**Background**

We supply the electronics set for ready-to-race radio-controlled cars built by a large manufacturer, which reopens our prices every year. Its fast circuit cars need an analog steering servo of standard size with high torque. Drivers steer constantly, hit kerbs, and change worn parts themselves.

**Goals**

- Stall torque of 1.27 N m (13 kg cm) at 6 V, which is a 6.5 kg pull on a 20 mm horn.
- 60° from rest in 0.13 s or less at 6 V, without load.
- At least ±45° on pulses of 1 to 2 ms, and ±60° on a receiver's widest, 0.8 to 2.2 ms.
- No more than 0.5° of free play at the horn.
- No damage when the horn is turned by hand to the end of its travel, or when a wheel is held for one second at full steering.
- Worn internal parts can be changed with a screwdriver.

**Constraints**

- 30,000 a year. This is a mid-priced product: cost counts, but torque and speed sell it.
- It drops into a tray opening of 40.5 x 20.5 mm and is screwed down on 48 x 10 mm centres through rubber bushes with a 4.8 mm neck.
- Height from base to the top of the output: 45 mm at most. Mass with lead: 70 g at most.
- The output takes existing horns: 23-tooth spline, 5.94 mm across, M3 screw.
- The receiver supplies 4.8 to 6 V and at most 4 A, through a three-way plug for 0.64 mm square pins at 2.54 mm pitch.
- Splashes and track dust must stay out.
- The maker assembles electronics and small mechanisms, and has presses, lathes, gear cutting and plastic moulding. Its suppliers offer heat treatment, die casting, rubber, sheet metal, powder metal, grinding, plating and catalogue parts.

**Design reasoning**

**What the torque and the time ask of the motor**

The output must give 1.27 N m at stall and cover 60° in 0.13 s from rest. The tray opening leaves a case 20 mm wide. With 1.25 mm walls, 17.5 mm remains inside, so the motor can be 17 mm across.

A coreless motor of that size gives 8.3 mN m at stall and 24,500 rpm at 6 V. With an assumed efficiency of 0.70 it needs 1,270 / (8.3 x 0.70) = 219:1. The output then runs at 6 x 24,500 / 219 = 670°/s, or 60° in 0.09 s. The rotor of 0.6 g cm² has a time constant of 6e-8 x 2,566 / 0.0083 = 0.019 s, so 60° from rest takes about 0.11 s. An iron-cored rotor with three times that inertia would need about 0.14 s and miss the target, so I pay for the coreless one.

**Fitting 219:1 beside a 6 mm shaft**

The motor stands upright at the end away from the output. Lying down, it would need a right-angle stage.

Three spur stages would save a gear. But a wheel inside 17.5 mm has at most 57 teeth of module 0.3 or 42 of module 0.4. With ten-tooth pinions that gives less than 190:1. I use four stages: 10:46 and 11:45 in module 0.3, then 10:32 and 11:40 in module 0.4. They zigzag between three axes in one row, at x = -9.03, -0.6 and 9.6.

The third wheel decides the last centre distance. It passes the output shaft's 6.6 mm collar at 10.2 mm centres. With 32 teeth its tip radius is 6.64 mm and it clears by about 0.2 mm; with 34 teeth it would reach 7.04 mm and hit.

The second gear must turn directly above the motor pinion, where no pin can reach the deck. A hood moulded on the deck covers the pinion and carries a short pin. The second wheel is shaped like a hat and sits over the hood.

**Teeth, pins and wear**

At stall the output wheel sees 1.27 / 0.008 = 159 N at its teeth, so the faces grow from 1.1 mm at the first wheel to 3.6 mm at the last. The pinions on the pins are case-hardened 16MnCr5. The second and third wheels are 42CrMo4 at 50 HRC, broached to fit their pinions' teeth; in brass the second would yield at stall. The motor pinion and the first wheel are brass, which is quick to turn and hob.

The centre pin carries the third gear between deck and roof. Taken as simply supported, the deck end takes about 85 N, 6.45 mm from the last mesh. In a 1.98 mm pin that is about 720 MPa, which calls for hardened bearing steel. The lower ends of the pins are pressed in. Brass bushes in the roof push onto the upper ends without play, so the pins also locate the top case.

**One piece from sensor to horn**

The output wheel, shaft, spline and drive slot are one metal injection moulding in stainless 420. A hobbed wheel pressed on a turned shaft would put a joint in the path of the full torque and need separate cuts for spline and slot. At 30,000 a year the tool is justified. Afterwards the piece is tapped M3, reamed for the stop pin, hardened at the working teeth and ground on both journals.

It runs in two ball bearings, 6 x 10 x 3 above and 5 x 9 x 3 below, with centres 13.3 mm apart. With tooth force and horn pull on the same side, the upper one carries (169 x 7.2 + 64 x 18.6) / 13.3 = 181 N. When the gears stall against a travel stop it carries about 200 N, against a static rating of about 218 N.

A 2 mm steel pin stands in the wheel, 6.5 mm from the axis, and meets cradles in the top case at ±90°. Stall torque presses it there with 195 N, or 56 MPa on the plastic. The rim is solid behind the pin, where no tooth ever meshes.

A sealed potentiometer sits under the deck on the output axis. Driving it from an earlier gear would leave the last mesh's play outside the loop. An acetal clip joins its blade to the shaft without rotary play and lets the two axes differ slightly.

**A case that opens from both sides**

Motor and potentiometer go in from below and gears from above, so the case has three parts with a deck in the middle one. All are moulded in PA6-GF30. A metal middle part would take more heat from the motor, but it costs more than a mid-priced servo should carry. Moulding asks for draft, 0.5° on the deep walls and 1° on the cover.

Four 2 x 26 screws clamp the stack from below and reach 5.6 mm into the top case. The ears have 4.8 mm holes on 47.5 x 10, open to the ends. The rubber bushes take up the 0.25 mm offset at each hole.

Seven nitrile rings seal the shaft, both seams and the four screws. The shaft ring is squeezed by 17%, and the seam rings by 25%.

**Board and lead**

One board lies beside the motor, just above the cover. The potentiometer's pins are soldered straight into it, and two short wires reach the motor. Its limiter holds the motor's current to 3.8 A, and cuts it to 0.9 A when a stall outlasts a second. Foam on the cover presses it against ledges. The three-wire lead leaves through a rubber grommet in the end wall. This stands 2.8 mm out, so the servo enters the tray tilted, lead end first.

**Building and repairing it**

1. Press the deck bush and lower bearing into the middle case. Screw the motor, with its pinion on, and the potentiometer under the deck.
2. Slide the first gear sideways under the hood and press in both pins.
3. Add the second gear, the output gear and the third gear, all greased.
4. Fit the upper bearing, shaft ring, seam ring and top case.
5. Fit the board and grommet from below, solder, and set neutral at 1.5 ms.
6. Close the cover with the four screws.

For a repair the same screws free the top case, and the third, second and output gears lift off. The first gear stays under the hood until its pressed-in pin is pulled.

**Check against the brief**

- **Torque, 1.27 N m:** not shown. The sum reaches it with no margin, on an assumed efficiency of 0.70 that depends on the specified grease and is to be tested. If that is lower, the motor must be stronger. At 4.8 V torque and speed fall by a fifth.
- **Time, 0.13 s:** about 0.11 s by calculation, and to be measured. Drag and the voltage lost in bridge and lead are left out; the target is still met if they take nearly a fifth of the speed.
- **Travel:** met. At 10 µs a degree, the pulses give ±50° and ±70°, for ±45° and ±60° asked.
- **Play, 0.5°:** at the limit by calculation, and to be measured. Tooth clearance gives about 0.3°. With bores that are only reamed, pin and bearing play would bring the estimate to 0.6°, and closer pins could bind after hardening. The second and third pinions are therefore honed to half the pin play, 0.01 mm, once they are hardened and their wheels are pressed on, as pressing closes the bores. That saves 0.07° at the last mesh and 0.02° at the one before, and leaves about 0.5°. Each 0.01 mm by which the last centres open adds 0.05°, so their moulding tolerance must be worked out before release.
- **End of travel by hand:** to be tested. The stops act at ±90°, inside the potentiometer's 200°, and stall torque puts 56 MPa on plastic that bears about 110 MPa, moist and at room temperature. But if the horn is pushed the same way as the stop pushes, the upper bearing sees (195 x 10.4 + 64 x 18.6) / 13.3 = 242 N, above its rating. That is a static safety of 218 / 242 = 0.9, and 0.5 is enough for a ball bearing that stands still under a steady push. After the test it must still turn smoothly.
- **One-second stall:** to be tested at the coil. The second wheel bears it: 8.3 x 4.6 x 0.91 / 1.65 = 21 N press on its 1.6 mm face. Brass flanks would see about 860 MPa and yield from 1.8 x 310 = 560 MPa; those of 42CrMo4 see about 1,060 MPa and yield only from 1.8 x 1,400 = 2,500 MPa. 6 V x 3.6 A into 1.25 g of copper heats the coil by up to 45 K a second, so several seconds would overheat it. After one second the limiter cuts the current to 0.9 A, which heats it a sixteenth as fast. How long the coil bears that is to be tested too.
- **Current, 4 A:** met through the limiter. A steady stall draws about 3.6 A, but a reversal at full speed adds the motor's back voltage and would briefly draw nearly twice that. The limiter is set to 3.8 A within 4%, so it acts between 3.65 and 3.95 A and leaves the stall torque whole. The plug is rated at 3.5 A, so a stall takes it slightly over its rating, until the limiter cuts the current after a second. This stays open: the plug needs contacts rated for 4 A.
- **Height and mass:** met, 40.9 mm of 45 and about 60 g of 70.
- **Tray, horn and plug:** met in size: 39 x 20 mm in 40.5 x 20.5 mm, 23 teeth on 5.94 mm with M3, and three ways at 2.54 mm.
- **Splashes and dust:** to be tested.
- **Repair with a screwdriver:** met, but in part only with a large spare. The second, third and output gears can be changed singly. The first gear needs its pin pulled, and the motor and potentiometer are soldered. The middle case, complete with these, the board and the lead, is therefore sold as one spare with neutral set, and the four case screws free it.
- **Price:** not costed, which must be done before release.

Two weak spots remain. The motor pinion and the first wheel run brass on brass, so they are the wearing parts, and they come only with the spare middle case. Their life and the motor's heat under constant steering are not shown and must be tested; the remedies are a steel pinion and a metal middle case. There is no clutch or buffer, so a crash reaches the teeth and the upper bearing directly, and that bearing has nothing in reserve. The kerb load must still be worked out, and the buyer must be asked whether the car has a servo saver; without one, the servo needs a clutch.

design.py (build123d, millimetres) builds the pieces and their assembly, and ends with product, the parts list, where each made piece names the folder of its shop programs. Its other words: bodies: what moves as one, the first standing still; joins: how the copies of a body hold; joints: a tree, each at 0 in the pose drawn; stops: copies that meet at the end of a range; couples: gears, screws, belts and cables; cables: drawn only; order: each copy with the way it comes from, and how far; show: about six seconds of the product at work; in_place: wound, tied or threaded where it sits; yearly: how many are made in a year; spec: the ratings, loads, sizes and flows of such a product; drives: what moves each axis; tools: tool points with their payload. Part 1 of 2:

FILE: design.py
import math
from functools import cache

from build123d import *


# ---- Case, outside
CASE_L, CASE_W, CORNER_R = 39, 20, 1.2
Z_SEAM, Z_JOINT = 5, 22  # the lower and the upper seam
SEAM_BREAK = 0.12
DRAFT, DEEP_DRAFT = 1, 0.5
BASE_EDGE_R = 0.6
RELIEF_X, RELIEF_Y, RELIEF_DEPTH = 15.1, 4.9, 0.25  # the base's corners stand back round the screws
EAR_SPAN, EAR_W, EAR_T, EAR_R, EAR_BLEND, Z_EAR = 53.5, 18.8, 2.4, 1.5, 0.5, 29.5
MOUNT_X, MOUNT_Y, MOUNT_D, MOUNT_SLOT = 47.5, 10, 4.8, 3.5  # standard servo mount, slotted for grommets; takes the usual 48 x 10 holes
ROOT_BLEND, SLOT_MOUTH_R = 0.7, 0.3  # the ears flow into the case on top and at both sides
GUSSET_W, GUSSET_ROOT, GUSSET_TIP, GUSSET_BLEND = 1, 2.6, 1.1, 0.4
STEP_IN, Z_STEP, STEP_EDGE_R = 0.5, 30.4, 0.12
Z_ROOF = 35.4
SHOULDER = [(-19.3, 32.5), (-16, 32.9)]  # x, z: the slope over the motor end
ROOF_X, ROOF_HALF, FACET_X = -14, 8.3, 2.5  # the roof starts at ROOF_X; its bevels run out at FACET_X
PLATFORM_R, PLATFORM_EDGE_R = 9.95, 0.6
BOSS_R, BOSS_FACE_R, Z_BOSS_RIM, Z_BOSS = 6.7, 5.8, 36.9, 37.4
ARC_R, ARC_PITCH, ARC_W, ARC_H, ARC_HALF, ARC_END_X, ARC_BRIDGE = 7.6, 1.6, 0.9, 0.25, 7, -3.4, 4.2
BAR_X = -13.2
LABEL_X, LABEL_L, LABEL_W, LABEL_R, LABEL_T, LABEL_SUNK = -8.1, 8.2, 14.2, 1, 0.3, 0.1
X_OUT = 9.6
SPLINE_D, SPLINE_ROOT_D, SPLINE_TEETH, Z_SPLINE, Z_TOP = 5.94, 5.2, 23, 37.6, 40.9
HORN_THREAD, HORN_THREAD_DEPTH = 3, 6  # M3 horn screw

Z_DECK = 22.2  # the floor of the gear chamber
MOUTH = 0.3  # the lead-in of seats, bores and pins

# ---- Gear train: module, pinion teeth, wheel teeth, profile shift (+ on the pinion, - on the wheel), thinning of the pinion's and the wheel's teeth
STAGE_1 = (0.3, 10, 46, 0.4, 0.015, 0.055)
STAGE_2 = (0.3, 11, 45, 0.35, 0.03, 0.015)
STAGE_3 = (0.4, 10, 32, 0.4, 0.01, 0.01)
STAGE_4 = (0.4, 11, 40, 0.35, 0.01, 0.01)
# The fast stages have the backlash, as the horn hardly feels theirs: centres may close by 0.14, 0.11, 0.08 and 0.04, and the horn has about 0.5 deg of play
PRESSURE_ANGLE, CENTRES_OPEN = 20, 0.03
X_CENTRE = X_OUT - STAGE_4[0] * (STAGE_4[1] + STAGE_4[2]) / 2
X_MOTOR = X_CENTRE - STAGE_1[0] * (STAGE_1[1] + STAGE_1[2]) / 2 - CENTRES_OPEN
RATIO = math.prod(wheel / pinion for _, pinion, wheel, *_ in (STAGE_1, STAGE_2, STAGE_3, STAGE_4))  # 219 : 1
GREASE = "synthetic lithium grease with PTFE, NLGI 1, friction 0.10 or less"
MOTOR_RPM, MOTOR_STALL, EFFICIENCY = 24500, 8.3, 0.7  # at 6 V; stall in mN m; the efficiency is that of the greased train with bridge and lead
STALL, SPEED = round(MOTOR_STALL * RATIO * EFFICIENCY / 1000, 2), round(6 * MOTOR_RPM / RATIO, -1)  # 1.27 N m; 60 deg in 0.09 s running, in 0.11 s from rest
FLOAT = 0.1  # end play at each end of a stack of gears
PIN_D, PIN_BORE = 1.98, 1.99  # ground pins; the second and third pinions are honed to this bore once they are hardened and their wheels are pressed on
FIRST_PIN_BORE = 2.02  # the thin first pinion is only reamed; the play allows for hardening, and for its wheel's press, which closes the bore
DECK_BUSH_BORE, HOOD_PIN_HOLE = 1.97, 1.96  # the pins are pressed in below; the roof's bushes push onto them without play, so they dowel the top case
Z_CENTRE_PIN, CENTRE_PIN_L, Z_SHORT_PIN, SHORT_PIN_L = 20.6, 13.7, 25.3, 9
BUSH_D, BUSH_PRESS, DECK_BUSH_L, Z_ROOF_BUSH, BUSH_L = 3.6, 0.04, 1.7, 32.5, 2
MOTOR_PINION_L, MOTOR_PINION_BORE = 1.8, 1.48  # pressed flush with the end of the motor's 1.5 shaft, R7 on h6
# Compound gears: underside of the pinion, its length, the length of its stub, the wheel's bore
Z_FIRST, FIRST_L, FIRST_STUB, FIRST_BORE = 22.4, 3.55, 1.2, 3.3
Z_SECOND, SECOND_L, SECOND_STUB, SECOND_BORE = 28.2, 4.2, 1.6, 4.2
Z_THIRD, THIRD_L, THIRD_STUB, THIRD_BORE = 26, 6.4, 2.2, 4.5
STUB_PRESS, STUB_PROUD, LEAD_IN, TOOTH_END = 0.04, 0.1, 0.15, 0.25  # a stub's teeth are topped, and bite in a brass wheel as a knurl
SECOND_SERRATION_D, THIRD_SERRATION_D, SERRATION_PRESS = 3.6, 3.9, 0.02  # the hardened second and third wheels are broached for their stubs' teeth, and are tight on their tops
Z_SECOND_WHEEL, SECOND_FACE, HAT_D, HAT_BORE = 24, 1.6, 9, 7  # the second wheel is a hat over the hood
Z_OUT_WHEEL, OUT_FACE = 26.1, 3.6
OUT_ROOT_R = 0.15  # the output wheel's teeth are moulded with the root radius that the hob gives the others
OUT_HUB_D, OUT_COLLAR_D, JOURNAL_PLAY = 5.7, 6.6, 0.01  # shoulders for the two inner rings, which slide on the ground journals
OUT_CORE_D, OUT_CORE_DEPTH = 2.5, 10
DRIVE_SLOT_W, DRIVE_SLOT_L, DRIVE_SLOT_DEPTH, DRIVE_SLOT_R = 2.9, 3, 3.2, 0.5  # takes the coupler and the potentiometer's blade
COUPLER_W, COUPLER_H, COUPLER_WALL, COUPLER_NIP = 2.6, 3, 0.8, 0.04  # it is so much tight on the blade and along the slot
STOP_D, STOP_HOLE, STOP_L, Z_STOP_PIN, STOP_R, TRAVEL = 2, 1.98, 6, 26.3, 6.5, 90
STOP_CRADLE, STOP_NOSE, STOP_BACK = 0.5, 2.2, 9.5  # each stop cradles the pin (195 N at stall, 56 MPa) and runs out into the side wall
UPPER_BEARING, Z_UPPER_BEARING = (6, 10, 3), 32.5  # MR106ZZ, a push fit in the top case: 200 N at stall on a stop, of a static rating of 218
LOWER_BEARING = (5, 9, 3)  # MR95ZZ: 115 N at stall, of a static rating of 170
END_PLAY = 0.15  # of the output, above its upper bearing
Z_LOWER_BEARING, SEAT_PRESS = Z_DECK - LOWER_BEARING[2], 0.04  # the outer rings are also trapped between their seats and the shaft's shoulders
SHAFT_CORD, SHAFT_GLAND_D, SHAFT_GLAND_H, SHAFT_HOLE_D = 1, 7.65, 1.2, 6.2  # a slowly swinging seal: squeezed 17%, and 10% with the thinnest cord; fills 79%

# ---- Case, inside
WALL, DECK_T, FLOOR_T, RIB, INSIDE_R = 1.25, 1.5, 1.1, 0.8, 0.3
ROOM_L, ROOM_W = CASE_L - 2 * WALL, CASE_W - 2 * WALL
Z_LEDGE, Z_CEILING, LOFT_HALF, WELL_R = 29.2, 34.2, 7.85, 8.55
SCREW_X, SCREW_Y, POST_R = 16.8, 7.3, 2
SCREW_D, SCREW_L, SCREW_HEAD_D, SCREW_HEAD_H, SCREW_THREAD_L = 2, 26, 3.5, 1.3, 9
SCREW_CLEAR, SCREW_PILOT, Z_SCREW_SEAT, Z_PILOT_END = 2.15, 1.6, 1.6, 29
SCREW_CORD, SCREW_GLAND_D, SCREW_GLAND_H = 0.5, 2.8, 0.6
SEAL_L, SEAL_W, SEAL_R, SEAL_CORD, GROOVE_W, GROOVE_DEPTH = 37.2, 18.2, 1.8, 0.6, 0.75, 0.45  # squeezed 25%, fills 84%
LIP_H, LIP_PLAY, TOP_LIP_PLAY = 0.8, 0.05, 0.02
HOOD_BORE, HOOD_D, HOOD_OPEN_X, Z_HOOD_CEILING = 4.6, 6.4, 1, 24.4
REST_X = (0, 7, 13.8)  # the cover's ribs

# ---- Motor, potentiometer, board
MOTOR_D, MOTOR_CAN_L, MOTOR_CAP_L, MOTOR_NOSE_D, MOTOR_NOSE_L, MOTOR_SHAFT = 17, 17, 1.4, 4.55, 2.2, 1.5
Z_MOTOR, MOTOR_SCREW_Y, MOTOR_SCREW_L, MOTOR_TAB_X, MOTOR_TAB_Y = 19.8, 5.5, 4, 3.5, 4
POT_W, POT_H, Z_POT, POT_PILOT_D, POT_EAR_Y, Z_POT_EAR, POT_EAR_T = 10, 5, 18.3, 6.5, 6.9, 15.3, 0.8
POT_SHAFT_D, POT_BLADE_W, POT_BLADE_T, POT_BLADE_L = 3, 2.4, 1, 2.5
POT_LEGS, POT_LEG_W, POT_LEG_T, POT_LEG_L = [(0, 4.2), (2, 4.2), (4, 4.2)], 0.6, 0.3, 7  # reference, wiper, ground: they reach through the board
POT_SCREW_D, POT_SCREW_L, POT_PILOT_HOLE = 1.7, 5, 1.4
Z_BOARD, BOARD_T, BOARD_END_X, BOARD_PLAY, BOARD_FLOAT = 7.3, 1, 16.8, 0.15, 0.3
PAD_L, PAD_W, PAD_R, PAD_T, PAD_X = 6, 13, 1.5, 6.35, 5.6  # quarter-inch foam
LEAD_PADS = [(14.9, y) for y in (1.7, 0, -1.7)]  # underside: ground, supply, signal
MOTOR_PADS = [(1.4, 3.6), (1.4, -3.6)]  # underside
POT_PADS, PAD_HOLE = [(X_OUT + x, y) for x, y in POT_LEGS], 0.9
WIRE_D, Z_LEAD = 1.3, 6.6  # the lead's exit
GROMMET_W, GROMMET_H, GROMMET_FLANGE, GROMMET_BACK, BOOT_L = 5.8, 3.2, 0.8, 1.2, 2
GROMMET_LAP, GROMMET_TOE, COVER_INSET = 1, 0.8, 0.4  # its flanges lap the notch, and reach down on both sides of the cover's thicker wall
GROMMET_SQUEEZE, LEAD_GRIP = 0.3, 0.15  # its neck is so much larger than the notch, its holes so much smaller than the wires

# ---- Plug: three-way servo socket, 2.54 pitch, for 0.64 square pins
PLUG_L, PLUG_W, PLUG_T, PLUG_PITCH, PLUG_BEVEL = 13, 7.9, 2.7, 2.54, 0.6
WINDOW_X, WINDOW_L, TONGUE_W, TONGUE_END_X = 4.8, 1.1, 1.6, 9.4
CONTACT_W, CONTACT_X, CONTACT_L = 1.5, 0.8, 11
PLUG_AT = Location((17.2, -16.6, 20), (21.5, 26, 32.5))

# ---- Lead, folded into a hank: the red wire's way, and the step from it to the blue one (the black lies opposite)
HANK = [((26.1, 0.4, 7.1), (0.2, -1.3, 0)), ((30.2, 1.8, 8.4), (0.4, -1.2, 0.1)), ((36, 4.1, 9.2), (0.5, -1.2, -0.3)), ((41, 6.7, 8.8), (0.3, -1, -0.8)),
        ((47.1, 10.4, 6.6), (0.3, -1, -0.8)), ((51.8, 12.3, 5.3), (0.3, -1, -0.8)), ((55.6, 14, 4.8), (0.5, -1.1, -0.5)), ((58.9, 16.1, 4.1), (0.9, -0.9, 0)),
        ((60.4, 19.3, 3), (0.5, 0.1, 1.2)), ((58.8, 21.3, 2.4), (0.1, -0.2, 1.3)), ((55.2, 19.6, 3.4), (0.4, 0.2, 1.2)), ((51.2, 15.2, 5.7), (-0.4, 1.1, 0.6)),
        ((47.1, 11.7, 8.8), (-0.7, 0.7, -0.9)), ((41, 8.1, 11.3), (-0.7, 0.6, -0.9)), ((35.4, 6.4, 12), (-0.6, 0.4, -1.1)), ((30.1, 5.3, 11.8), (-0.4, 0.3, -1.2)),
        ((27.6, 3, 12.6), (-0.3, -0.1, -1.3)), ((28, 0.7, 13), (-0.1, -0.2, -1.3)), ((30, 0, 12.9), (-0.1, -0.2, -1.3)), ((33.5, 1.8, 12.6), (-0.1, -0.1, -1.3)),
        ((40.9, 6, 10.3), (0.2, -0.8, -1)), ((45.3, 8.3, 8.4), (0.3, -1, -0.8)), ((50.1, 11.5, 7.3), (0.3, -1, -0.8)), ((54.5, 14.7, 7), (0.3, 0.1, 1.3)),
        ((57.8, 17.4, 6.2), (0.1, 0.1, 1.3)), ((59.8, 16.8, 6.4), (-0.1, 0.3, 1.3)), ((59.1, 14.5, 6.8), (-0.2, 0.5, 1.2)), ((56.1, 12.1, 7.8), (0, 0.4, 1.2)),
        ((52.1, 10.3, 8), (0, 0.7, 1.1)), ((48.7, 9.6, 8.4), (0.1, 0.5, 1.2)), ((45.3, 7.8, 9.3), (0.7, -0.7, 0.9)), ((42.1, 5.6, 11), (0.3, -1, -0.8)),
        ((39.5, 3.2, 13.4), (0.3, -1, -0.8)), ((37.2, 0.8, 14.9), (0.4, -0.9, -0.9)), ((33.8, -2.3, 16.3), (0.5, -0.9, -0.8))]
TAILS = [[(18.9, 0.7, 0), (16.2, 0.5, 0), (14.4, 1.7, 0)], [(18.8, -0.6, 0), (16, -1.1, 0), (14.4, -0.7, 0)], [(19, -1.9, 0), (16.1, -2.5, 0), (14.4, -2.6, 0)]]  # behind the plug, in its frame
TIE_AT = Plane((41.3, 6.4, 10.3), x_dir=(0.5, -0.83, 0), z_dir=(0.83, 0.5, -0.3)).location
TIE_R, TIE_PITCH, TIE_TURNS, TIE_T = 3.4, 1.9, 4.25, 0.8

UP = (Align.CENTER, Align.CENTER, Align.MIN)
CORNERS = [(sx * SCREW_X, sy * SCREW_Y) for sx in (-1, 1) for sy in (-1, 1)]


def level(z):
    return Plane.XY.offset(z)


def lean(height, angle=DRAFT):
    return height * math.tan(math.radians(angle))


def post(d, z0, z1, at=((0, 0),)):
    """Upright cylinders from z0 to z1."""
    return [Pos(x, y, z0) * Solid.make_cylinder(d / 2, z1 - z0) for x, y in at]


def drafted(sketch, z0, z1, angle):
    """A sketch drawn from z0 to z1, narrowing by the draft angle on its way."""
    way = Vector(0, 0, z1 - z0)
    prisms = [Solid.extrude(Pos(0, 0, z0) * face, way) for face in sketch.faces()]
    return [p.draft([f for f in p.faces() if abs(f.normal_at().Z) < 0.5], Plane((0, 0, z0), z_dir=way), angle) for p in prisms]


def turned(profile):
    """A solid of revolution about z from (radius, z) corners."""
    return Solid.revolve(Face(Wire.make_polygon([(r, 0, z) for r, z in profile])), 360, Axis.Z)


def seats(d, z_mouth, z_floor, at=((0, 0),), lead=MOUTH):
    """Upright holes with a lead-in at their mouth."""
    r, z_throat = d / 2, z_mouth + math.copysign(lead, z_floor - z_mouth)
    return [Pos(x, y) * turned([(0, z_mouth), (r + lead, z_mouth), (r, z_throat), (r, z_floor), (0, z_floor)]) for x, y in at]


def cove(r):
    """The section of a blend of radius r, in the corner between +x and +y."""
    with BuildSketch() as blend:
        Rectangle(r, r, align=Align.MIN)
        with Locations((r, r)):
            Circle(r, mode=Mode.SUBTRACT)
    return blend.sketch


def tip_d(stage, wheel):
    module, pinion_teeth, wheel_teeth, shift, *_ = stage
    return module * (wheel_teeth + 2 - 2 * shift if wheel else pinion_teeth + 2 + 2 * shift)


def teeth(stage, wheel):
    """The outline of a stage's wheel or pinion, with a tooth on +x."""
    module, count, shift = stage[0], stage[2 if wheel else 1], stage[3] * (-1 if wheel else 1)
    angle, pitch_r, tip_r = math.radians(PRESSURE_ANGLE), module * count / 2, tip_d(stage, wheel) / 2
    base_r, root_r = pitch_r * math.cos(angle), tip_r - 2.25 * module
    thick = module * (math.pi / 2 + 2 * shift * math.tan(angle)) - stage[5 if wheel else 4]

    def flank(r, side):
        roll = math.acos(min(1, base_r / r))
        turn = thick / (2 * pitch_r) + math.tan(angle) - angle - math.tan(roll) + roll
        return Vector(r, 0).rotate(Axis.Z, side * math.degrees(turn))

    foot_r = max(base_r, root_r)
    radii = [foot_r, 0.6 * foot_r + 0.4 * tip_r, tip_r]
    tooth = [Edge.make_three_point_arc(*[flank(r, side) for r in radii]) for side in (-1, 1)]
    tooth.append(Edge.make_three_point_arc(flank(tip_r, -1), (tip_r, 0), flank(tip_r, 1)))
    if foot_r > root_r:
        tooth += [Edge.make_line(flank(root_r, side), flank(foot_r, side)) for side in (-1, 1)]
    tooth.append(Edge.make_line(flank(root_r, 1), flank(root_r, -1).rotate(Axis.Z, 360 / count)))
    face = Face(Wire([edge.rotate(Axis.Z, k * 360 / count) for k in range(count) for edge in tooth]))
    return face if face.normal_at().Z > 0 else -face


def room_outline(inset=0):
    """The inside of the case in plan, between the four screw posts."""
    with BuildSketch() as room:
        Rectangle(ROOM_L - 2 * inset, ROOM_W - 2 * inset)
        with GridLocations(2 * (SCREW_X + POST_R), 2 * (SCREW_Y + POST_R), 2, 2):
            RectangleRounded(4 * POST_R + 2 * inset, 4 * POST_R + 2 * inset, POST_R + inset, mode=Mode.SUBTRACT)
        fillet([v for v in room.vertices() if abs(v.X) > SCREW_X + 1 or abs(v.Y) > SCREW_Y + 1], 0.5)
    return room.sketch


def seal_groove():
    with BuildSketch() as groove:
        RectangleRounded(SEAL_L + GROOVE_W, SEAL_W + GROOVE_W, SEAL_R + GROOVE_W / 2)
        RectangleRounded(SEAL_L - GROOVE_W, SEAL_W - GROOVE_W, SEAL_R - GROOVE_W / 2, mode=Mode.SUBTRACT)
    return groove.sketch


def roof_pattern():
    """The raised arcs about the shaft and the bar beyond the label."""
    with BuildSketch() as arcs:
        with Locations((X_OUT, 0)):
            Circle(ARC_R + 5 * ARC_PITCH)
            for k in range(4, -1, -1):
                Circle(ARC_R + k * ARC_PITCH, mode=Mode.SUBTRACT)
                if k:
                    Circle(ARC_R + (k - 1) * ARC_PITCH + ARC_W)
        with Locations((X_OUT - ARC_R - 2 * ARC_PITCH - ARC_W / 4, 0)):
            Rectangle(2 * ARC_PITCH - ARC_W / 4, ARC_BRIDGE)
        with Locations((ARC_END_X, 0)):
            Rectangle(X_OUT - ARC_END_X, 2 * ARC_HALF, align=(Align.MIN, Align.CENTER), mode=Mode.INTERSECT)
        with BuildSketch(mode=Mode.PRIVATE) as ring:
            with Locations((X_OUT, 0)):
                Circle(ARC_R + ARC_W)
                Circle(ARC_R, mode=Mode.SUBTRACT)
                Rectangle(CASE_W, 2 * ARC_HALF, mode=Mode.INTERSECT)
        add(ring.sketch)
        with Locations((BAR_X, 0)):
            Rectangle(ARC_W - 0.1, 2 * ARC_HALF)
    return arcs.sketch


@cache
def top_skin():
    """The outside of the top case, as one solid."""
    side, x_step = CASE_W / 2 - 2 * STEP_IN, CASE_L / 2 - 0.05
    (x_end, z_end), (x_knee, z_knee) = SHOULDER
    with BuildPart() as upper:
        with BuildSketch(level(Z_STEP)):
            with Locations((x_end, 0)):
                RectangleRounded(X_OUT - x_end, 2 * side, 0.5, align=(Align.MIN, Align.CENTER))
        extrude(amount=Z_ROOF - Z_STEP, taper=DRAFT)
        with BuildSketch(Plane.XZ):  # shoulder and ramp
            Polygon((x_end - 1, z_end - (z_knee - z_end) / (x_knee - x_end)), (x_knee, z_knee), (ROOF_X, Z_ROOF), (ROOF_X, Z_BOSS), (x_end - 1, Z_BOSS), align=None)
        extrude(amount=CASE_W, both=True, mode=Mode.SUBTRACT)
        for s in (-1, 1):  # the long facets
            a = Vector(x_knee, s * (side - lean(z_knee - Z_STEP)), z_knee)
            b, c = Vector(ROOF_X, s * ROOF_HALF, Z_ROOF), Vector(FACET_X, s * (side - lean(Z_ROOF - Z_STEP)), Z_ROOF)
            split(bisect_by=Plane(a, z_dir=(b - a).cross(c - a) * s), keep=Keep.BOTTOM)
    with BuildPart() as step:
        with BuildSketch(level(Z_EAR)):
            RectangleRounded(2 * x_step, CASE_W - 2 * STEP_IN, CORNER_R - 0.3)
        extrude(amount=Z_STEP - Z_EAR, taper=DRAFT)
        fillet(step.edges().group_by(Axis.Z)[-1], STEP_EDGE_R)
    with BuildPart() as platform:
        with Locations((X_OUT, 0, Z_EAR)):
            Cone(PLATFORM_R, PLATFORM_R - lean(Z_ROOF - Z_EAR), Z_ROOF - Z_EAR, align=UP)
        fillet(platform.edges().sort_by(Axis.Z)[-1], PLATFORM_EDGE_R)
    with BuildPart() as boss:
        add(Pos(X_OUT, 0) * turned([(0, Z_ROOF), (BOSS_R, Z_ROOF), (BOSS_R - 0.05, Z_BOSS_RIM), (BOSS_FACE_R, Z_BOSS - 0.1), (BOSS_FACE_R, Z_BOSS), (0, Z_BOSS)]))
        fillet(boss.edges().filter_by(GeomType.CIRCLE).filter_by_position(Axis.Z, Z_BOSS_RIM - 0.01, Z_BOSS_RIM + 0.01), 0.4)
    with BuildPart() as skin:
        with BuildSketch(level(Z_EAR)):
            RectangleRounded(CASE_L, CASE_W, CORNER_R)
        extrude(amount=Z_JOINT - Z_EAR, taper=DEEP_DRAFT)
        chamfer(skin.edges().group_by(Axis.Z)[0], SEAM_BREAK)
        with BuildSketch(level(Z_EAR)) as ears:
            RectangleRounded(EAR_SPAN, EAR_W, EAR_R)
            RectangleRounded(2 * x_step, CASE_W - 0.1, CORNER_R - 0.05)
            fillet([v for v in ears.vertices() if abs(abs(v.Y) - EAR_W / 2) < 0.01 and abs(v.X) < CASE_L / 2], 2 * ROOT_BLEND)
            with GridLocations(MOUNT_X, MOUNT_Y, 2, 2):
                Circle(MOUNT_D / 2, mode=Mode.SUBTRACT)
            with GridLocations(EAR_SPAN, MOUNT_Y, 2, 2):
                Rectangle(EAR_SPAN - MOUNT_X, MOUNT_SLOT, mode=Mode.SUBTRACT)
            fillet([v for v in ears.vertices() if abs(v.X) > EAR_SPAN / 2 - 0.01 and abs(v.Y) < (MOUNT_Y + MOUNT_SLOT) / 2 + 0.01], SLOT_MOUTH_R)
        extrude(amount=-EAR_T)
        with BuildSketch(Plane.XZ):  # a blend under each ear's root
            with Locations((0, Z_EAR - EAR_T)):
                Rectangle(CASE_L - 0.1 + 2 * EAR_BLEND, EAR_BLEND, align=(Align.CENTER, Align.MAX))
            with Locations([(s * (CASE_L / 2 - 0.05 + EAR_BLEND), Z_EAR - EAR_T - EAR_BLEND) for s in (-1, 1)]):
                Circle(EAR_BLEND, mode=Mode.SUBTRACT)
        extrude(amount=CASE_W / 2 - CORNER_R - 0.1, both=True)
        add([step.part, upper.part, platform.part, boss.part])
        with BuildSketch(Plane.XZ):  # and one on top of it
            with Locations((x_step - 0.03, Z_EAR)):
                add(cove(ROOT_BLEND))
            mirror(about=Plane.YZ)
        extrude(amount=CASE_W / 2 - CORNER_R - 0.3, both=True)
        with BuildSketch(Plane.XZ):  # a gusset on each ear
            root = CASE_L / 2 - 0.6
            Polygon((root, Z_EAR), (EAR_SPAN / 2, Z_EAR), (EAR_SPAN / 2, Z_EAR + GUSSET_TIP), (root, Z_EAR + GUSSET_ROOT), align=None)
            mirror(about=Plane.YZ)
        extrude(amount=GUSSET_W / 2, both=True)
        with BuildSketch(Plane.YZ):  # blends along the gussets' feet
            with Locations((GUSSET_W / 2, Z_EAR)):
                add(cove(GUSSET_BLEND))
            mirror(about=Plane.YZ)
        extrude(amount=EAR_SPAN / 2, both=True)
        extrude(level(Z_ROOF) * roof_pattern(), ARC_H)
        with BuildSketch(level(Z_ROOF)):
            with Locations((LABEL_X, 0)):
                RectangleRounded(LABEL_L + 0.2, LABEL_W + 0.2, LABEL_R + 0.1)
        extrude(amount=-LABEL_SUNK, mode=Mode.SUBTRACT)
    return skin.part


@cache
def top_room():
    """The gear chamber with its seats and pilot holes."""
    (x_end, z_end), (x_knee, z_knee) = SHOULDER
    z_mouth, z_gland, pins = Z_UPPER_BEARING + FLOAT, Z_UPPER_BEARING + UPPER_BEARING[2], [(X_CENTRE, 0), (X_MOTOR, 0)]
    y_stop = UPPER_BEARING[1] / 2 + MOUTH
    with BuildPart() as room:
        add(drafted(room_outline(), Z_JOINT, Z_LEDGE, DEEP_DRAFT))
        with BuildPart(mode=Mode.PRIVATE) as loft_room:
            with BuildSketch(level(Z_LEDGE)):
                with Locations((POST_R + 0.2 - SCREW_X, 0)):
                    Rectangle(X_OUT + SCREW_X - POST_R, 2 * LOFT_HALF, align=(Align.MIN, Align.CENTER))
                with Locations((x_end + WALL, 0)):
                    Rectangle(2 * POST_R, 2 * (SCREW_Y - POST_R - 0.2), align=(Align.MIN, Align.CENTER))
            extrude(amount=Z_CEILING - Z_LEDGE, taper=3)
            with BuildSketch(Plane.XZ):
                Polygon((x_end, z_end - WALL), (x_knee + 0.6, z_knee - WALL), (ROOF_X + 0.6, Z_CEILING), (x_end, Z_CEILING), align=None)
            extrude(amount=CASE_W, both=True, mode=Mode.SUBTRACT)
        add(loft_room.part)
        with Locations((X_OUT, 0, Z_JOINT)):  # the well of the output wheel
            Cone(WELL_R, WELL_R - lean(Z_CEILING - Z_JOINT, DEEP_DRAFT), Z_CEILING - Z_JOINT, align=UP)
        add(post(UPPER_BEARING[1] + 2.4, z_mouth, Z_ROOF, [(X_OUT, 0)]), mode=Mode.SUBTRACT)
        add(post(BUSH_D + 2, Z_ROOF_BUSH + LEAD_IN, Z_ROOF, pins), mode=Mode.SUBTRACT)
        with BuildSketch(level(Z_CEILING)):  # a spine ties the three bosses
            with Locations((X_MOTOR, 0)):
                Rectangle(X_OUT - X_MOTOR, RIB, align=(Align.MIN, Align.CENTER))
        extrude(amount=-1.2, mode=Mode.SUBTRACT)
        with BuildSketch(level(Z_OUT_WHEEL + OUT_FACE + 4 * FLOAT)):  # the two stops stand clear of the bearing's way in
            with Locations((X_OUT - STOP_D / 2 + STOP_CRADLE, y_stop)):
                rise = LOFT_HALF - y_stop
                Polygon((0, 0), (0, rise + 1), (-STOP_BACK, rise + 1), (-STOP_BACK, rise), (-STOP_NOSE, 0), align=None)
            with Locations((X_OUT, STOP_R)):
                Circle(STOP_D / 2, mode=Mode.SUBTRACT)
            mirror(about=Plane.XZ)
        extrude(amount=Z_CEILING - Z_OUT_WHEEL - OUT_FACE, mode=Mode.SUBTRACT)
        add(seats(UPPER_BEARING[1], z_mouth, z_gland + END_PLAY, [(X_OUT, 0)]))
        add(seats(SHAFT_GLAND_D, z_gland + END_PLAY, z_gland + SHAFT_GLAND_H, [(X_OUT, 0)]))
        add(post(SHAFT_HOLE_D, z_gland, Z_BOSS, [(X_OUT, 0)]))
        add(seats(BUSH_D - BUSH_PRESS, Z_ROOF_BUSH + LEAD_IN, Z_ROOF_BUSH + BUSH_L, pins))
        add(seats(SCREW_PILOT, Z_JOINT, Z_PILOT_END, CORNERS))
    return room.part


def make_top_case():
    with BuildPart() as case:
        add(top_skin())
        add(top_room(), mode=Mode.SUBTRACT)
    return case.part


def screw_ways(z_mouth):
    """One end of each screw hole in the middle case, narrowing from a seam to the deck's underside."""
    z_waist, r = Z_DECK - DECK_T, SCREW_CLEAR / 2
    return [Pos(x, y) * turned([(0, z_mouth), (r + lean(abs(z_mouth - z_waist), DEEP_DRAFT), z_mouth), (r, z_waist), (0, z_waist)]) for x, y in CORNERS]


@cache
def middle_room():
    """The motor pocket, the board bay and the pinion's chamber, open downward."""
    z_ledge, z_under, half = Z_BOARD + BOARD_T, Z_DECK - DECK_T, ROOM_W / 2
    with BuildPart() as room:
        add(drafted(room_outline(), Z_SEAM, z_under, DEEP_DRAFT))
        fillet(room.edges().group_by(Axis.Z)[-1], INSIDE_R)
        with BuildSketch(mode=Mode.PRIVATE) as partition:  # the wall that cups the motor
            with Locations((X_MOTOR, 0)):
                Circle(MOTOR_D / 2 + 0.08 + RIB + 0.3)
                Rectangle(2 * 5.6, CASE_W)
                Circle(MOTOR_D / 2 + 0.08, mode=Mode.SUBTRACT)
            with Locations((X_MOTOR + 3.4, 0)):
                Rectangle(CASE_W, CASE_W, align=(Align.MIN, Align.CENTER), mode=Mode.INTERSECT)
        add(drafted(partition.sketch, z_under, z_ledge, 0.6), mode=Mode.SUBTRACT)
        with BuildSketch(level(z_under)):  # ledges for the board
            with Locations([(REST_X[1] - 2, s * half) for s in (-1, 1)], [(REST_X[2] - 0.6, s * half) for s in (-1, 1)]):
                Rectangle(RIB + 0.25, 2.2)
        extrude(amount=z_ledge - z_under, taper=DEEP_DRAFT, mode=Mode.SUBTRACT)
        with BuildSketch(level(Z_MOTOR)):  # the motor's face bears on a T
            with Locations((X_MOTOR, 0)):
                Circle(HOOD_D / 2)
                SlotCenterToCenter(2 * MOTOR_SCREW_Y, 3.6, rotation=90)
            with Locations((X_CENTRE, 0)):
                Circle(BUSH_D / 2 + 1)
            with Locations(((X_MOTOR + X_CENTRE) / 2, 0)):
                Rectangle(X_CENTRE - X_MOTOR, RIB)
        extrude(amount=DECK_T + 1, mode=Mode.SUBTRACT)
        add(post(LOWER_BEARING[1] + 2, Z_POT, Z_DECK, [(X_OUT, 0)]), mode=Mode.SUBTRACT)
        for z, inner in ((Z_POT, 4), (Z_POT_EAR + POT_EAR_T, POT_W / 2 + 0.2)):  # bosses for the potentiometer's screws
            with BuildSketch(level(z_under)):
                with Locations([(X_OUT, s * (inner + 2.4)) for s in (-1, 1)]):
                    RectangleRounded(3.4, 4.8, 1)
            extrude(amount=z - z_under, taper=DEEP_DRAFT, mode=Mode.SUBTRACT)
        add(seats(POT_PILOT_HOLE, Z_POT_EAR + POT_EAR_T, Z_DECK - 0.85, [(X_OUT, s * POT_EAR_Y) for s in (-1, 1)]))
        add(seats(POT_PILOT_D + 0.1, Z_POT, Z_LOWER_BEARING, [(X_OUT, 0)]))
        add(seats(HOOD_BORE, Z_MOTOR, Z_HOOD_CEILING, [(X_MOTOR, 0)]))
        add(post(1.8, Z_MOTOR, Z_DECK, [(X_MOTOR, s * MOTOR_SCREW_Y) for s in (-1, 1)]))
        add(screw_ways(Z_SEAM))
    return room.part


def lead_notch():
    return Pos(CASE_L / 2 - WALL / 2, 0, Z_SEAM) * Box(2 * WALL, GROMMET_W, GROMMET_H, align=UP, mode=Mode.PRIVATE)


def make_middle_case():
    z_hood = Z_SECOND - FLOAT
    with BuildPart() as case:
        with BuildSketch(level(Z_SEAM)):
            RectangleRounded(CASE_L, CASE_W, CORNER_R)
        extrude(amount=Z_JOINT - Z_SEAM, taper=DEEP_DRAFT)
        chamfer(case.edges().group_by(Axis.Z)[0], SEAM_BREAK)
        extrude(level(Z_JOINT) * seal_groove(), -GROOVE_DEPTH, mode=Mode.SUBTRACT)
        extrude(level(Z_JOINT) * room_outline(TOP_LIP_PLAY), Z_DECK - Z_JOINT)
        with BuildSketch(level(Z_DECK)):  # lips locate the top case
            with GridLocations(0, ROOM_W - 2 * TOP_LIP_PLAY - RIB, 1, 2):
                Rectangle(2 * (SCREW_X - POST_R) - 1.4, RIB)
            with GridLocations(ROOM_L - 2 * TOP_LIP_PLAY - RIB, 0, 2, 1):
                Rectangle(RIB, 2 * (SCREW_Y - POST_R) - 1.4)
        extrude(amount=LIP_H)
        chamfer(case.edges().group_by(Axis.Z)[-1], MOUTH)
        with BuildSketch(level(Z_DECK)):  # the hood over the motor pinion carries the short pin
            with Locations((X_MOTOR, 0)):
                Circle(HOOD_D / 2)
            with Locations((X_MOTOR + HOOD_OPEN_X, 0)):
                Rectangle(HOOD_D, HOOD_D, align=(Align.MIN, Align.CENTER), mode=Mode.SUBTRACT)
        extrude(amount=Z_SHORT_PIN + FLOAT - Z_DECK)
        with Locations((X_MOTOR, 0, Z_HOOD_CEILING)):
            Cone(HOOD_BORE / 2 - 0.1, HOOD_BORE / 2 - 0.2, z_hood - Z_HOOD_CEILING, align=UP)
        add(seats(HOOD_PIN_HOLE, z_hood, Z_SHORT_PIN, [(X_MOTOR, 0)]), mode=Mode.SUBTRACT)
        add(seats(BUSH_D - BUSH_PRESS, Z_DECK, Z_CENTRE_PIN, [(X_CENTRE, 0)]), mode=Mode.SUBTRACT)
        add(seats(LOWER_BEARING[1] - SEAT_PRESS, Z_DECK, Z_LOWER_BEARING, [(X_OUT, 0)]), mode=Mode.SUBTRACT)
        add(middle_room(), mode=Mode.SUBTRACT)
        add([lead_notch(), *screw_ways(Z_JOINT)], mode=Mode.SUBTRACT)
    return case.part


def make_bottom_cover():
    half_l, half_w = ROOM_L / 2 - LIP_PLAY, ROOM_W / 2 - LIP_PLAY
    with BuildPart() as cover:
        with BuildSketch(level(Z_SEAM)):
            RectangleRounded(CASE_L, CASE_W, CORNER_R)
        extrude(amount=-Z_SEAM, taper=DRAFT)
        fillet(cover.edges().group_by(Axis.Z)[0], BASE_EDGE_R)
        chamfer(cover.edges().group_by(Axis.Z)[-1], SEAM_BREAK)
        with BuildSketch():
            with GridLocations(2 * (RELIEF_X + 3), 2 * (RELIEF_Y + 3), 2, 2):
                RectangleRounded(6, 6, 1.5)
        extrude(amount=RELIEF_DEPTH, mode=Mode.SUBTRACT)
        add(drafted(room_outline(COVER_INSET), Z_SEAM, FLOOR_T, DRAFT), mode=Mode.SUBTRACT)
        fillet(cover.edges().filter_by_position(Axis.Z, FLOOR_T - 0.01, FLOOR_T + 0.01), INSIDE_R)
        with Locations((X_MOTOR, 0, FLOOR_T)):  # room for the motor
            Cone(MOTOR_D / 2 + 0.06, MOTOR_D / 2 + 0.1, Z_SEAM - FLOOR_T, align=UP, mode=Mode.SUBTRACT)
        extrude(level(Z_SEAM) * seal_groove(), -GROOVE_DEPTH, mode=Mode.SUBTRACT)
        with Locations((X_MOTOR, 0, Z_SEAM - GROOVE_DEPTH)):  # here the motor itself backs the seam ring
            Box(5, SEAL_W, GROOVE_DEPTH, align=UP, mode=Mode.SUBTRACT)
        with BuildSketch(level(FLOOR_T)):  # domes over the screw heads
            with Locations(CORNERS):
                Circle(SCREW_HEAD_D / 2 + 0.9)
            Rectangle(ROOM_L, ROOM_W, mode=Mode.INTERSECT)
        extrude(amount=Z_SCREW_SEAT + 1 - FLOOR_T)
        with BuildSketch(level(FLOOR_T)):  # ribs locate the cover and stop short of the board
            with Locations([(x, s * (half_w - 0.55)) for x in REST_X for s in (-1, 1)]):
                Rectangle(RIB + 0.1, 1.1)
        extrude(amount=Z_BOARD - BOARD_FLOAT - FLOOR_T, taper=DEEP_DRAFT)
        with BuildSketch(level(FLOOR_T)):
            with GridLocations(2 * half_l - 1.1, GROMMET_W + 2 * GROMMET_LAP + RIB + 0.3, 2, 2):
                Rectangle(1.1, RIB + 0.1)
        extrude(amount=Z_SEAM + LIP_H - FLOOR_T, taper=DEEP_DRAFT)
        add(post(SCREW_HEAD_D + 0.2, 0, Z_SCREW_SEAT, CORNERS), mode=Mode.SUBTRACT)
        add(post(SCREW_GLAND_D, 0, Z_SCREW_SEAT + SCREW_GLAND_H, CORNERS), mode=Mode.SUBTRACT)
        add(post(SCREW_CLEAR, 0, Z_SEAM, CORNERS), mode=Mode.SUBTRACT)
    return cover.part


def make_label():
    with BuildPart() as label:
        with BuildSketch():
            RectangleRounded(LABEL_L, LABEL_W, LABEL_R)
        extrude(amount=LABEL_T)
    return label.part


def make_pad():
    """Foam, at its free height: it bears on the bridge's packages and holds the board against its ledges."""
    with BuildPart() as pad:
        with BuildSketch():
            RectangleRounded(PAD_L, PAD_W, PAD_R)
        extrude(amount=PAD_T)
    return pad.part


def lead_slot():
    """It pinches the three wires side by side, and fills the creases between them."""
    with BuildSketch(Plane.YZ) as slot:
        with GridLocations(WIRE_D, 0, 3, 1):
            Circle((WIRE_D - LEAD_GRIP) / 2)
        Rectangle(2 * WIRE_D, WIRE_D / 3)
    return slot.sketch


def make_grommet():
    """Its neck is squeezed in the notch of the end wall, between two flanges; it grips the lead. The origin is where the lead passes the wall's outside."""
    z_foot, wall = Z_SEAM - Z_LEAD, WALL + LIP_PLAY
    with BuildPart() as grommet:
        with BuildSketch(Plane.YZ):
            Rectangle(GROMMET_W + GROMMET_SQUEEZE, GROMMET_H + GROMMET_SQUEEZE)
        extrude(amount=-wall)
        for x, thick in ((0, GROMMET_FLANGE), (-wall, -GROMMET_BACK)):
            with BuildSketch(Plane.YZ.offset(x)):
                with Locations((0, z_foot - GROMMET_TOE)):
                    RectangleRounded(GROMMET_W + 2 * GROMMET_LAP, GROMMET_TOE + GROMMET_H + GROMMET_LAP, 0.6, align=(Align.CENTER, Align.MIN))
            extrude(amount=thick)
        with BuildSketch(Plane.XZ):  # the cover's rim enters between the two toes, which lead it in
            with Locations((0, z_foot)):
                back, slope = -wall - COVER_INSET, MOUTH - GROMMET_TOE
                Polygon((back, 0.05), (back, slope), (back - LEAD_IN, -GROMMET_TOE), (LEAD_IN, -GROMMET_TOE), (0, slope), (0, -GROMMET_SQUEEZE / 2),
                        (-wall, -GROMMET_SQUEEZE / 2), (-wall, 0.05), align=None)
        extrude(amount=GROMMET_W, both=True, mode=Mode.SUBTRACT)
        with BuildSketch(Plane.YZ.offset(GROMMET_FLANGE)):
            RectangleRounded(GROMMET_W, GROMMET_H - 0.1, 1.2)
        extrude(amount=BOOT_L, taper=2)
        extrude(lead_slot(), 2 * BOOT_L, both=True, mode=Mode.SUBTRACT)
    return grommet.part


def board_outline():
    with BuildSketch() as outline:
        with Locations((BOARD_END_X, 0)):
            Rectangle(BOARD_END_X + 1.6, ROOM_W - 2 * BOARD_PLAY, align=(Align.MAX, Align.CENTER))
        with GridLocations(2 * (SCREW_X + POST_R), 2 * (SCREW_Y + POST_R), 2, 2):
            RectangleRounded(4 * POST_R + 2 * BOARD_PLAY, 4 * POST_R + 2 * BOARD_PLAY, POST_R + BOARD_PLAY, mode=Mode.SUBTRACT)
        with Locations((X_MOTOR, 0)):
            Circle(MOTOR_D / 2 + 0.3, mode=Mode.SUBTRACT)
        fillet([v for v in outline.vertices() if abs(v.Y) > ROOM_W / 2 - 1], 0.6)
    return outline.sketch


def make_board():
    """The amplifier. Its limiter holds the motor to 3.8 A, and to 0.9 A when a stall outlasts a second."""
    with BuildPart() as board:
        extrude(board_outline(), BOARD_T)
        add(post(PAD_HOLE, 0, BOARD_T, MOTOR_PADS + POT_PADS), mode=Mode.SUBTRACT)
    return board.part


# ---- Gears. A blank is its turned outline, (radius, z) from the underside up
def bored(outside, bore, top=0.1, bottom=0.1):
    """Closes a blank's outline round a bore, with a chamfer at each end: the larger one leads its mate in."""
    z0, z1, r = outside[0][1], outside[-1][1], bore / 2
    return [*outside, (r + top, z1), (r, z1 - top), (r, z0 + bottom), (r + bottom, z0)]


def pinion_blank(stage, length, stub, stub_d):
    """The stub, on which the wheel is pressed, is at the top."""
    tip, seat = tip_d(stage, False) / 2, stub_d / 2
    return [(tip - TOOTH_END, 0), (tip, TOOTH_END), (tip, length - stub), (seat, length - stub), (seat, length - LEAD_IN), (seat - LEAD_IN / 2, length)]


def disc_blank(stage, wheel, face):
    tip = tip_d(stage, wheel) / 2
    return [(tip - 0.1, 0), (tip, 0.1), (tip, face - 0.1), (tip - 0.1, face)]


def toothed(profile, stage, wheel):
    with BuildPart() as gear:
        add(turned(profile))
        extrude(teeth(stage, wheel), max(z for _, z in profile), mode=Mode.INTERSECT)
    return gear.part


FIRST_PINION = (STAGE_2, FIRST_L, FIRST_STUB, FIRST_BORE + STUB_PRESS)
SECOND_PINION = (STAGE_3, SECOND_L, SECOND_STUB, SECOND_BORE + SERRATION_PRESS)
THIRD_PINION = (STAGE_4, THIRD_L, THIRD_STUB, THIRD_BORE + SERRATION_PRESS)
FIRST_FACE, THIRD_FACE, HAT_WEB = FIRST_STUB - STUB_PROUD, THIRD_STUB - STUB_PROUD, SECOND_STUB - STUB_PROUD
HAT_H = Z_SECOND + SECOND_STUB - Z_SECOND_WHEEL
THIRD_PHASE = 180 / STAGE_3[2]  # the third wheel has a gap where its pinion has a tooth
THIN_MOUTH, SERRATION_MOUTH = 0.2, 0.6  # the lead-ins of the thin first pinion and of the serration


def make_motor_pinion():
    return toothed(bored(disc_blank(STAGE_1, False, MOTOR_PINION_L), MOTOR_PINION_BORE, bottom=MOUTH), STAGE_1, False)


def make_first_pinion():
    return toothed(bored(pinion_blank(*FIRST_PINION), FIRST_PIN_BORE, bottom=THIN_MOUTH), STAGE_2, False)


def make_second_pinion():
    return toothed(bored(pinion_blank(*SECOND_PINION), PIN_BORE, top=MOUTH), STAGE_3, False)


def make_third_pinion():
    return toothed(bored(pinion_blank(*THIRD_PINION), PIN_BORE, bottom=MOUTH), STAGE_4, False)


def make_first_wheel():
    return toothed(bored(disc_blank(STAGE_1, True, FIRST_FACE), FIRST_BORE, top=MOUTH), STAGE_1, True)


def make_second_wheel():
    hat, hollow, bore, z_web = HAT_D / 2, HAT_BORE / 2, SECOND_SERRATION_D / 2, HAT_H - HAT_WEB
    profile = [*disc_blank(STAGE_2, True, SECOND_FACE), (hat, SECOND_FACE), (hat, HAT_H), (bore + SERRATION_MOUTH, HAT_H), (bore, HAT_H - SERRATION_MOUTH), (bore, z_web),
               (hollow, z_web), (hollow, 0.1), (hollow + 0.1, 0)]
    with BuildPart() as wheel:
        add(toothed(profile, STAGE_2, True))
        extrude(serration(STAGE_3, SECOND_BORE, SECOND_SERRATION_D), HAT_H, mode=Mode.SUBTRACT)
    return wheel.part


def serration(stage, bore, root_d, phase=0):
    """A hardened wheel's hole, which takes the topped teeth of its pinion."""
    with BuildSketch() as hole:
        add(teeth(stage, False).rotate(Axis.Z, -phase))
        Circle(bore / 2, mode=Mode.INTERSECT)
        Circle(root_d / 2)
    return hole.sketch


def make_third_wheel():
    with BuildPart() as wheel:
        add(toothed(bored(disc_blank(STAGE_3, True, THIRD_FACE), THIRD_SERRATION_D, bottom=SERRATION_MOUTH), STAGE_3, True))
        extrude(serration(STAGE_4, THIRD_BORE, THIRD_SERRATION_D, THIRD_PHASE), THIRD_FACE, mode=Mode.SUBTRACT)
    return wheel.part


def spline_outline():
    corners = ((SPLINE_D, -0.1), (SPLINE_D, 0.1), (SPLINE_ROOT_D, 0.42), (SPLINE_ROOT_D, 0.58))
    return Face(Wire.make_polygon([Vector(d / 2, 0).rotate(Axis.Z, (k + part) * 360 / SPLINE_TEETH) for k in range(SPLINE_TEETH) for d, part in corners]))


LOWER_JOURNAL_D, UPPER_JOURNAL_D = LOWER_BEARING[0] - JOURNAL_PLAY, UPPER_BEARING[0] - JOURNAL_PLAY


def output_body(stock=0):
    """Wheel, shaft and spline in one, with stock on the two journals. Heights are those in the case."""
    z_face, pitch = Z_OUT_WHEEL + OUT_FACE, 360 / STAGE_4[2]
    lower, upper, hub, collar = LOWER_JOURNAL_D / 2 + stock, UPPER_JOURNAL_D / 2 + stock, OUT_HUB_D / 2, OUT_COLLAR_D / 2
    with BuildPart() as gear:
        add(turned([(0, Z_LOWER_BEARING), (lower - LEAD_IN, Z_LOWER_BEARING), (lower, Z_LOWER_BEARING + MOUTH), (lower, Z_DECK), (hub, Z_DECK), (hub + 0.05, Z_OUT_WHEEL), (collar + 0.05, z_face),
                    (collar, Z_UPPER_BEARING), (upper, Z_UPPER_BEARING), (upper, Z_SPLINE - MOUTH), (upper - 0.1, Z_SPLINE), (0, Z_SPLINE)]))
        with BuildSketch(level(Z_OUT_WHEEL)) as wheel:  # the rim is solid behind the stop pin, where no tooth ever meshes
            add(teeth(STAGE_4, True).rotate(Axis.Z, pitch / 2))
            fillet(wheel.vertices().group_by(lambda v: round(math.hypot(v.X, v.Y), 2))[0], OUT_ROOT_R)
            with BuildSketch():
                Circle(tip_d(STAGE_4, True) / 2)
                Polygon((0, 0), *[Vector(CASE_W, 0).rotate(Axis.Z, s * 1.5 * pitch) for s in (-1, 1)], align=None, mode=Mode.INTERSECT)
        extrude(amount=OUT_FACE)
        with BuildPart():
            extrude(level(Z_SPLINE) * spline_outline(), Z_TOP - Z_SPLINE)
            add(turned([(0, Z_SPLINE), (upper + 1, Z_SPLINE), (upper + 1, Z_TOP - 1.4), (SPLINE_ROOT_D / 2 - 0.02, Z_TOP), (0, Z_TOP)]), mode=Mode.INTERSECT)
        with BuildSketch(level(Z_LOWER_BEARING)):
            RectangleRounded(DRIVE_SLOT_L, DRIVE_SLOT_W, DRIVE_SLOT_R)
        extrude(amount=DRIVE_SLOT_DEPTH, mode=Mode.SUBTRACT)
        chamfer([e for e in gear.edges().group_by(Axis.Z)[0] if e.length < DRIVE_SLOT_L], LEAD_IN)
        add(seats(OUT_CORE_D, Z_TOP, Z_TOP - OUT_CORE_DEPTH, lead=0.4), mode=Mode.SUBTRACT)
    return gear.part


def make_output_gear():
    with BuildPart() as gear:
        add(output_body())
        add(post(HORN_THREAD, Z_TOP - HORN_THREAD_DEPTH, Z_TOP), mode=Mode.SUBTRACT)
        add(seats(STOP_HOLE, Z_OUT_WHEEL + OUT_FACE, Z_OUT_WHEEL, [(STOP_R, 0)]), mode=Mode.SUBTRACT)
    return gear.part


def make_coupler():
    """An acetal drive clip that turns the potentiometer without play. The blade slides 0.3 each way along its fork, and it slides 0.15 each way across the gear's slot."""
    gap, depth = POT_BLADE_T - COUPLER_NIP, COUPLER_H - COUPLER_WALL
    with BuildPart() as coupler:
        with BuildSketch():
            RectangleRounded(DRIVE_SLOT_L + COUPLER_NIP, COUPLER_W, DRIVE_SLOT_R)
        extrude(amount=COUPLER_H)
        chamfer(coupler.edges().group_by(Axis.Z)[-1], MOUTH)
        with BuildSketch(Plane.YZ):
            Rectangle(gap, depth, align=(Align.CENTER, Align.MIN))
            Trapezoid(gap + 0.4, 0.4, 63, align=(Align.CENTER, Align.MIN))
        extrude(amount=DRIVE_SLOT_L, both=True, mode=Mode.SUBTRACT)
    return coupler.part


def dowel(d, length, point=MOUTH):
    with BuildPart() as pin:
        Cylinder(d / 2, length, align=UP)
        chamfer(pin.edges().filter_by(GeomType.CIRCLE), point)
    return pin.part


def make_centre_pin():
    return dowel(PIN_D, CENTRE_PIN_L)


def make_short_pin():
    return dowel(PIN_D, SHORT_PIN_L)


def make_stop_pin():
    return dowel(STOP_D, STOP_L, 0.2)


def bush_blank(length):
    return [(BUSH_D / 2 - LEAD_IN, 0), (BUSH_D / 2, LEAD_IN), (BUSH_D / 2, length - LEAD_IN), (BUSH_D / 2 - LEAD_IN, length)]


def make_bush():
    """In the roof. Knurled outside, so that it holds in the plastic."""
    with BuildPart() as bush:
        add(turned(bored(bush_blank(BUSH_L), PIN_D, top=MOUTH)))
    return bush.part


def make_deck_bush():
    """Knurled likewise; the centre pin is pressed into it."""
    with BuildPart() as bush:
        add(turned(bored(bush_blank(DECK_BUSH_L), DECK_BUSH_BORE, top=MOUTH)))
    return bush.part


# ---- Bought parts
def bearing_ring(size, outer):
    r0, r1, width = size[0] / 2, size[1] / 2, size[2]
    land = (r1 - r0) / 4
    if outer:
        profile = [(r1 - land, 0), (r1 - 0.1, 0), (r1, 0.1), (r1, width - 0.1), (r1 - 0.1, width), (r1 - land, width), (r1 - land, width - 0.15),
                   (r0 + land + 0.03, width - 0.15), (r0 + land + 0.03, 0.15), (r1 - land, 0.15)]
    else:
        profile = [(r0, 0.1), (r0 + 0.1, 0), (r0 + land, 0), (r0 + land, width), (r0 + 0.1, width), (r0, width - 0.1)]
    with BuildPart() as ring:
        add(turned(profile))
    return ring.part


def make_upper_inner_ring():
    return bearing_ring(UPPER_BEARING, False)


def make_upper_outer_ring():
    return bearing_ring(UPPER_BEARING, True)


def make_lower_inner_ring():
    return bearing_ring(LOWER_BEARING, False)


def make_lower_outer_ring():
    return bearing_ring(LOWER_BEARING, True)

def o_ring(bore, cord):
    with BuildPart() as ring:
        Torus((bore + cord) / 2, cord / 2)
    return ring.part


def make_shaft_ring():
    return o_ring(UPPER_BEARING[0], SHAFT_CORD)


def make_screw_ring():
    return o_ring(SCREW_D, SCREW_CORD)


def make_seam_ring():
    """A thin O-ring, as it lies in its groove."""
    with BuildSketch() as way:
        RectangleRounded(SEAL_L, SEAL_W, SEAL_R)
    with BuildPart() as ring:
        with BuildSketch(Plane.YZ):
            with Locations((SEAL_W / 2, 0)):
                Circle(SEAL_CORD / 2)
        sweep(path=way.wire())
    return ring.part


def pan_screw(d, length, head_d, head_h, point):
    with BuildPart() as screw:
        add(turned([(0, -length), (d / 2 - point * 0.4, -length), (d / 2, point - length), (d / 2, 0), (head_d / 2, 0), (head_d / 2, head_h), (0, head_h)]))
        fillet(screw.edges().sort_by(Axis.Z)[-1], head_h / 2)
        with BuildSketch(level(head_h)):  # cross recess
            Rectangle(0.55 * head_d, 0.14 * head_d)
            Rectangle(0.14 * head_d, 0.55 * head_d)
        extrude(amount=-0.6 * head_h, mode=Mode.SUBTRACT)
    return screw.part


def make_case_screw():
    return pan_screw(SCREW_D, SCREW_L, SCREW_HEAD_D, SCREW_HEAD_H, 1)


def make_motor_screw():
    return pan_screw(1.6, MOTOR_SCREW_L, 3.2, 1.3, 0.2)


def make_pot_screw():
    return pan_screw(POT_SCREW_D, POT_SCREW_L, 3.2, 1.4, 1.4)


# The coreless motor, with a light rotor of 0.6 g cm2; its face lies on z = 0
MOTOR_BORE_R, MAGNET_R, Z_MAGNET, COIL_R, COIL_T, Z_COIL = 7.3, 6.2, (-13.2, -3.4), 6.5, 0.5, (-14.8, -3)


def make_motor_can():
    """The steel can closes the magnetic circuit; its stem carries the magnet and two sleeve bearings."""
    r, nose, shaft = MOTOR_D / 2, MOTOR_NOSE_D / 2, MOTOR_SHAFT / 2 + 0.02
    with BuildPart() as can:
        add(turned([(shaft, MOTOR_NOSE_L), (nose - 0.3, MOTOR_NOSE_L), (nose, MOTOR_NOSE_L - 0.3), (nose, 0), (r - 0.4, 0), (r, -0.4), (r, -MOTOR_CAN_L), (MOTOR_BORE_R, -MOTOR_CAN_L),
                    (MOTOR_BORE_R, -2.6), (3, -2.6), (3, Z_MAGNET[1]), (2, Z_MAGNET[1]), (2, Z_MAGNET[0]), (shaft, Z_MAGNET[0]), (shaft, -11), (1.2, -11), (1.2, 0), (shaft, 0)]))
        add(post(1.6, -2.3, 0, [(0, s * MOTOR_SCREW_Y) for s in (-1, 1)]), mode=Mode.SUBTRACT)
    return can.part


def make_motor_magnet():
    with BuildPart() as magnet:
        add(turned([(2, Z_MAGNET[0]), (MAGNET_R, Z_MAGNET[0]), (MAGNET_R, Z_MAGNET[1]), (2, Z_MAGNET[1])]))
    return magnet.part


def make_motor_cap():
    """The brush cap, with its two solder tags. It is open on the axis, so that an anvil backs the shaft while the pinion is pressed on."""
    z_end = -MOTOR_CAN_L - MOTOR_CAP_L
    with BuildPart() as cap:
        add(turned([(1, z_end), (3.4, z_end), (3.4, -MOTOR_CAN_L), (MOTOR_BORE_R, -MOTOR_CAN_L), (MOTOR_BORE_R, 1.2 - MOTOR_CAN_L), (2.4, 1.2 - MOTOR_CAN_L), (2.4, z_end + 0.7), (1, z_end + 0.7)]))
        with Locations([(MOTOR_TAB_X, s * MOTOR_TAB_Y, z_end + 0.2) for s in (-1, 1)]):
            Box(0.3, 1.4, MOTOR_CAP_L, align=UP)
    return cap.part


def make_motor_shaft():
    """The shaft, with the disc that carries the coil, and the commutator."""
    shaft, z_end = MOTOR_SHAFT / 2, Z_DECK + MOTOR_PINION_L - Z_MOTOR
    with BuildPart() as rotor:
        add(turned([(0, z_end), (shaft - 0.15, z_end), (shaft, z_end - 0.15), (shaft, Z_MAGNET[0] - 0.1), (1.6, Z_MAGNET[0] - 0.1), (1.6, Z_COIL[0] + 1), (COIL_R, Z_COIL[0] + 1),
                    (COIL_R, Z_COIL[0]), (1.2, Z_COIL[0]), (1.2, -MOTOR_CAN_L - 0.4), (0, -MOTOR_CAN_L - 0.4)]))
    return rotor.part


def make_motor_coil():
    """The self-supporting copper cup."""
    with BuildPart() as coil:
        add(turned([(COIL_R, Z_COIL[0]), (COIL_R + COIL_T, Z_COIL[0]), (COIL_R + COIL_T, Z_COIL[1]), (COIL_R, Z_COIL[1])]))
    return coil.part


def make_pot_body():
    """The sealed potentiometer; its face lies on z = 0."""
    with BuildPart() as pot:
        with BuildSketch():
            RectangleRounded(POT_W, POT_W, 1)
        extrude(amount=-POT_H)
        Cylinder(POT_PILOT_D / 2, 0.7, align=UP)
        with BuildSketch(level(Z_POT_EAR - Z_POT)):
            SlotCenterToCenter(2 * POT_EAR_Y, 3.2, rotation=90)
            with GridLocations(0, 2 * POT_EAR_Y, 1, 2):
                Circle(POT_SCREW_D / 2 + 0.1, mode=Mode.SUBTRACT)
        extrude(amount=POT_EAR_T)
        with Locations([(x, y, -POT_H - POT_LEG_L) for x, y in POT_LEGS]):
            Box(POT_LEG_W, POT_LEG_T, POT_LEG_L, align=UP)
        chamfer(pot.edges().filter_by(Axis.Y).group_by(Axis.Z)[0], 0.2)
        add(post(POT_SHAFT_D + 0.06, 1 - POT_H, 1), mode=Mode.SUBTRACT)
    return pot.part


def make_pot_shaft():
    z_blade = Z_LOWER_BEARING - Z_POT - 0.25
    with BuildPart() as shaft:
        add(post(POT_SHAFT_D, 1.05 - POT_H, z_blade))
        add(post(POT_BLADE_W, z_blade, z_blade + POT_BLADE_L))
        with Locations([(0, s * (POT_BLADE_T / 2 + 1), z_blade) for s in (-1, 1)]):
            Box(2 * POT_SHAFT_D, 2, POT_BLADE_L, align=UP, mode=Mode.SUBTRACT)
        chamfer(shaft.edges().group_by(Axis.Z)[-1], 0.25)
    return shaft.part
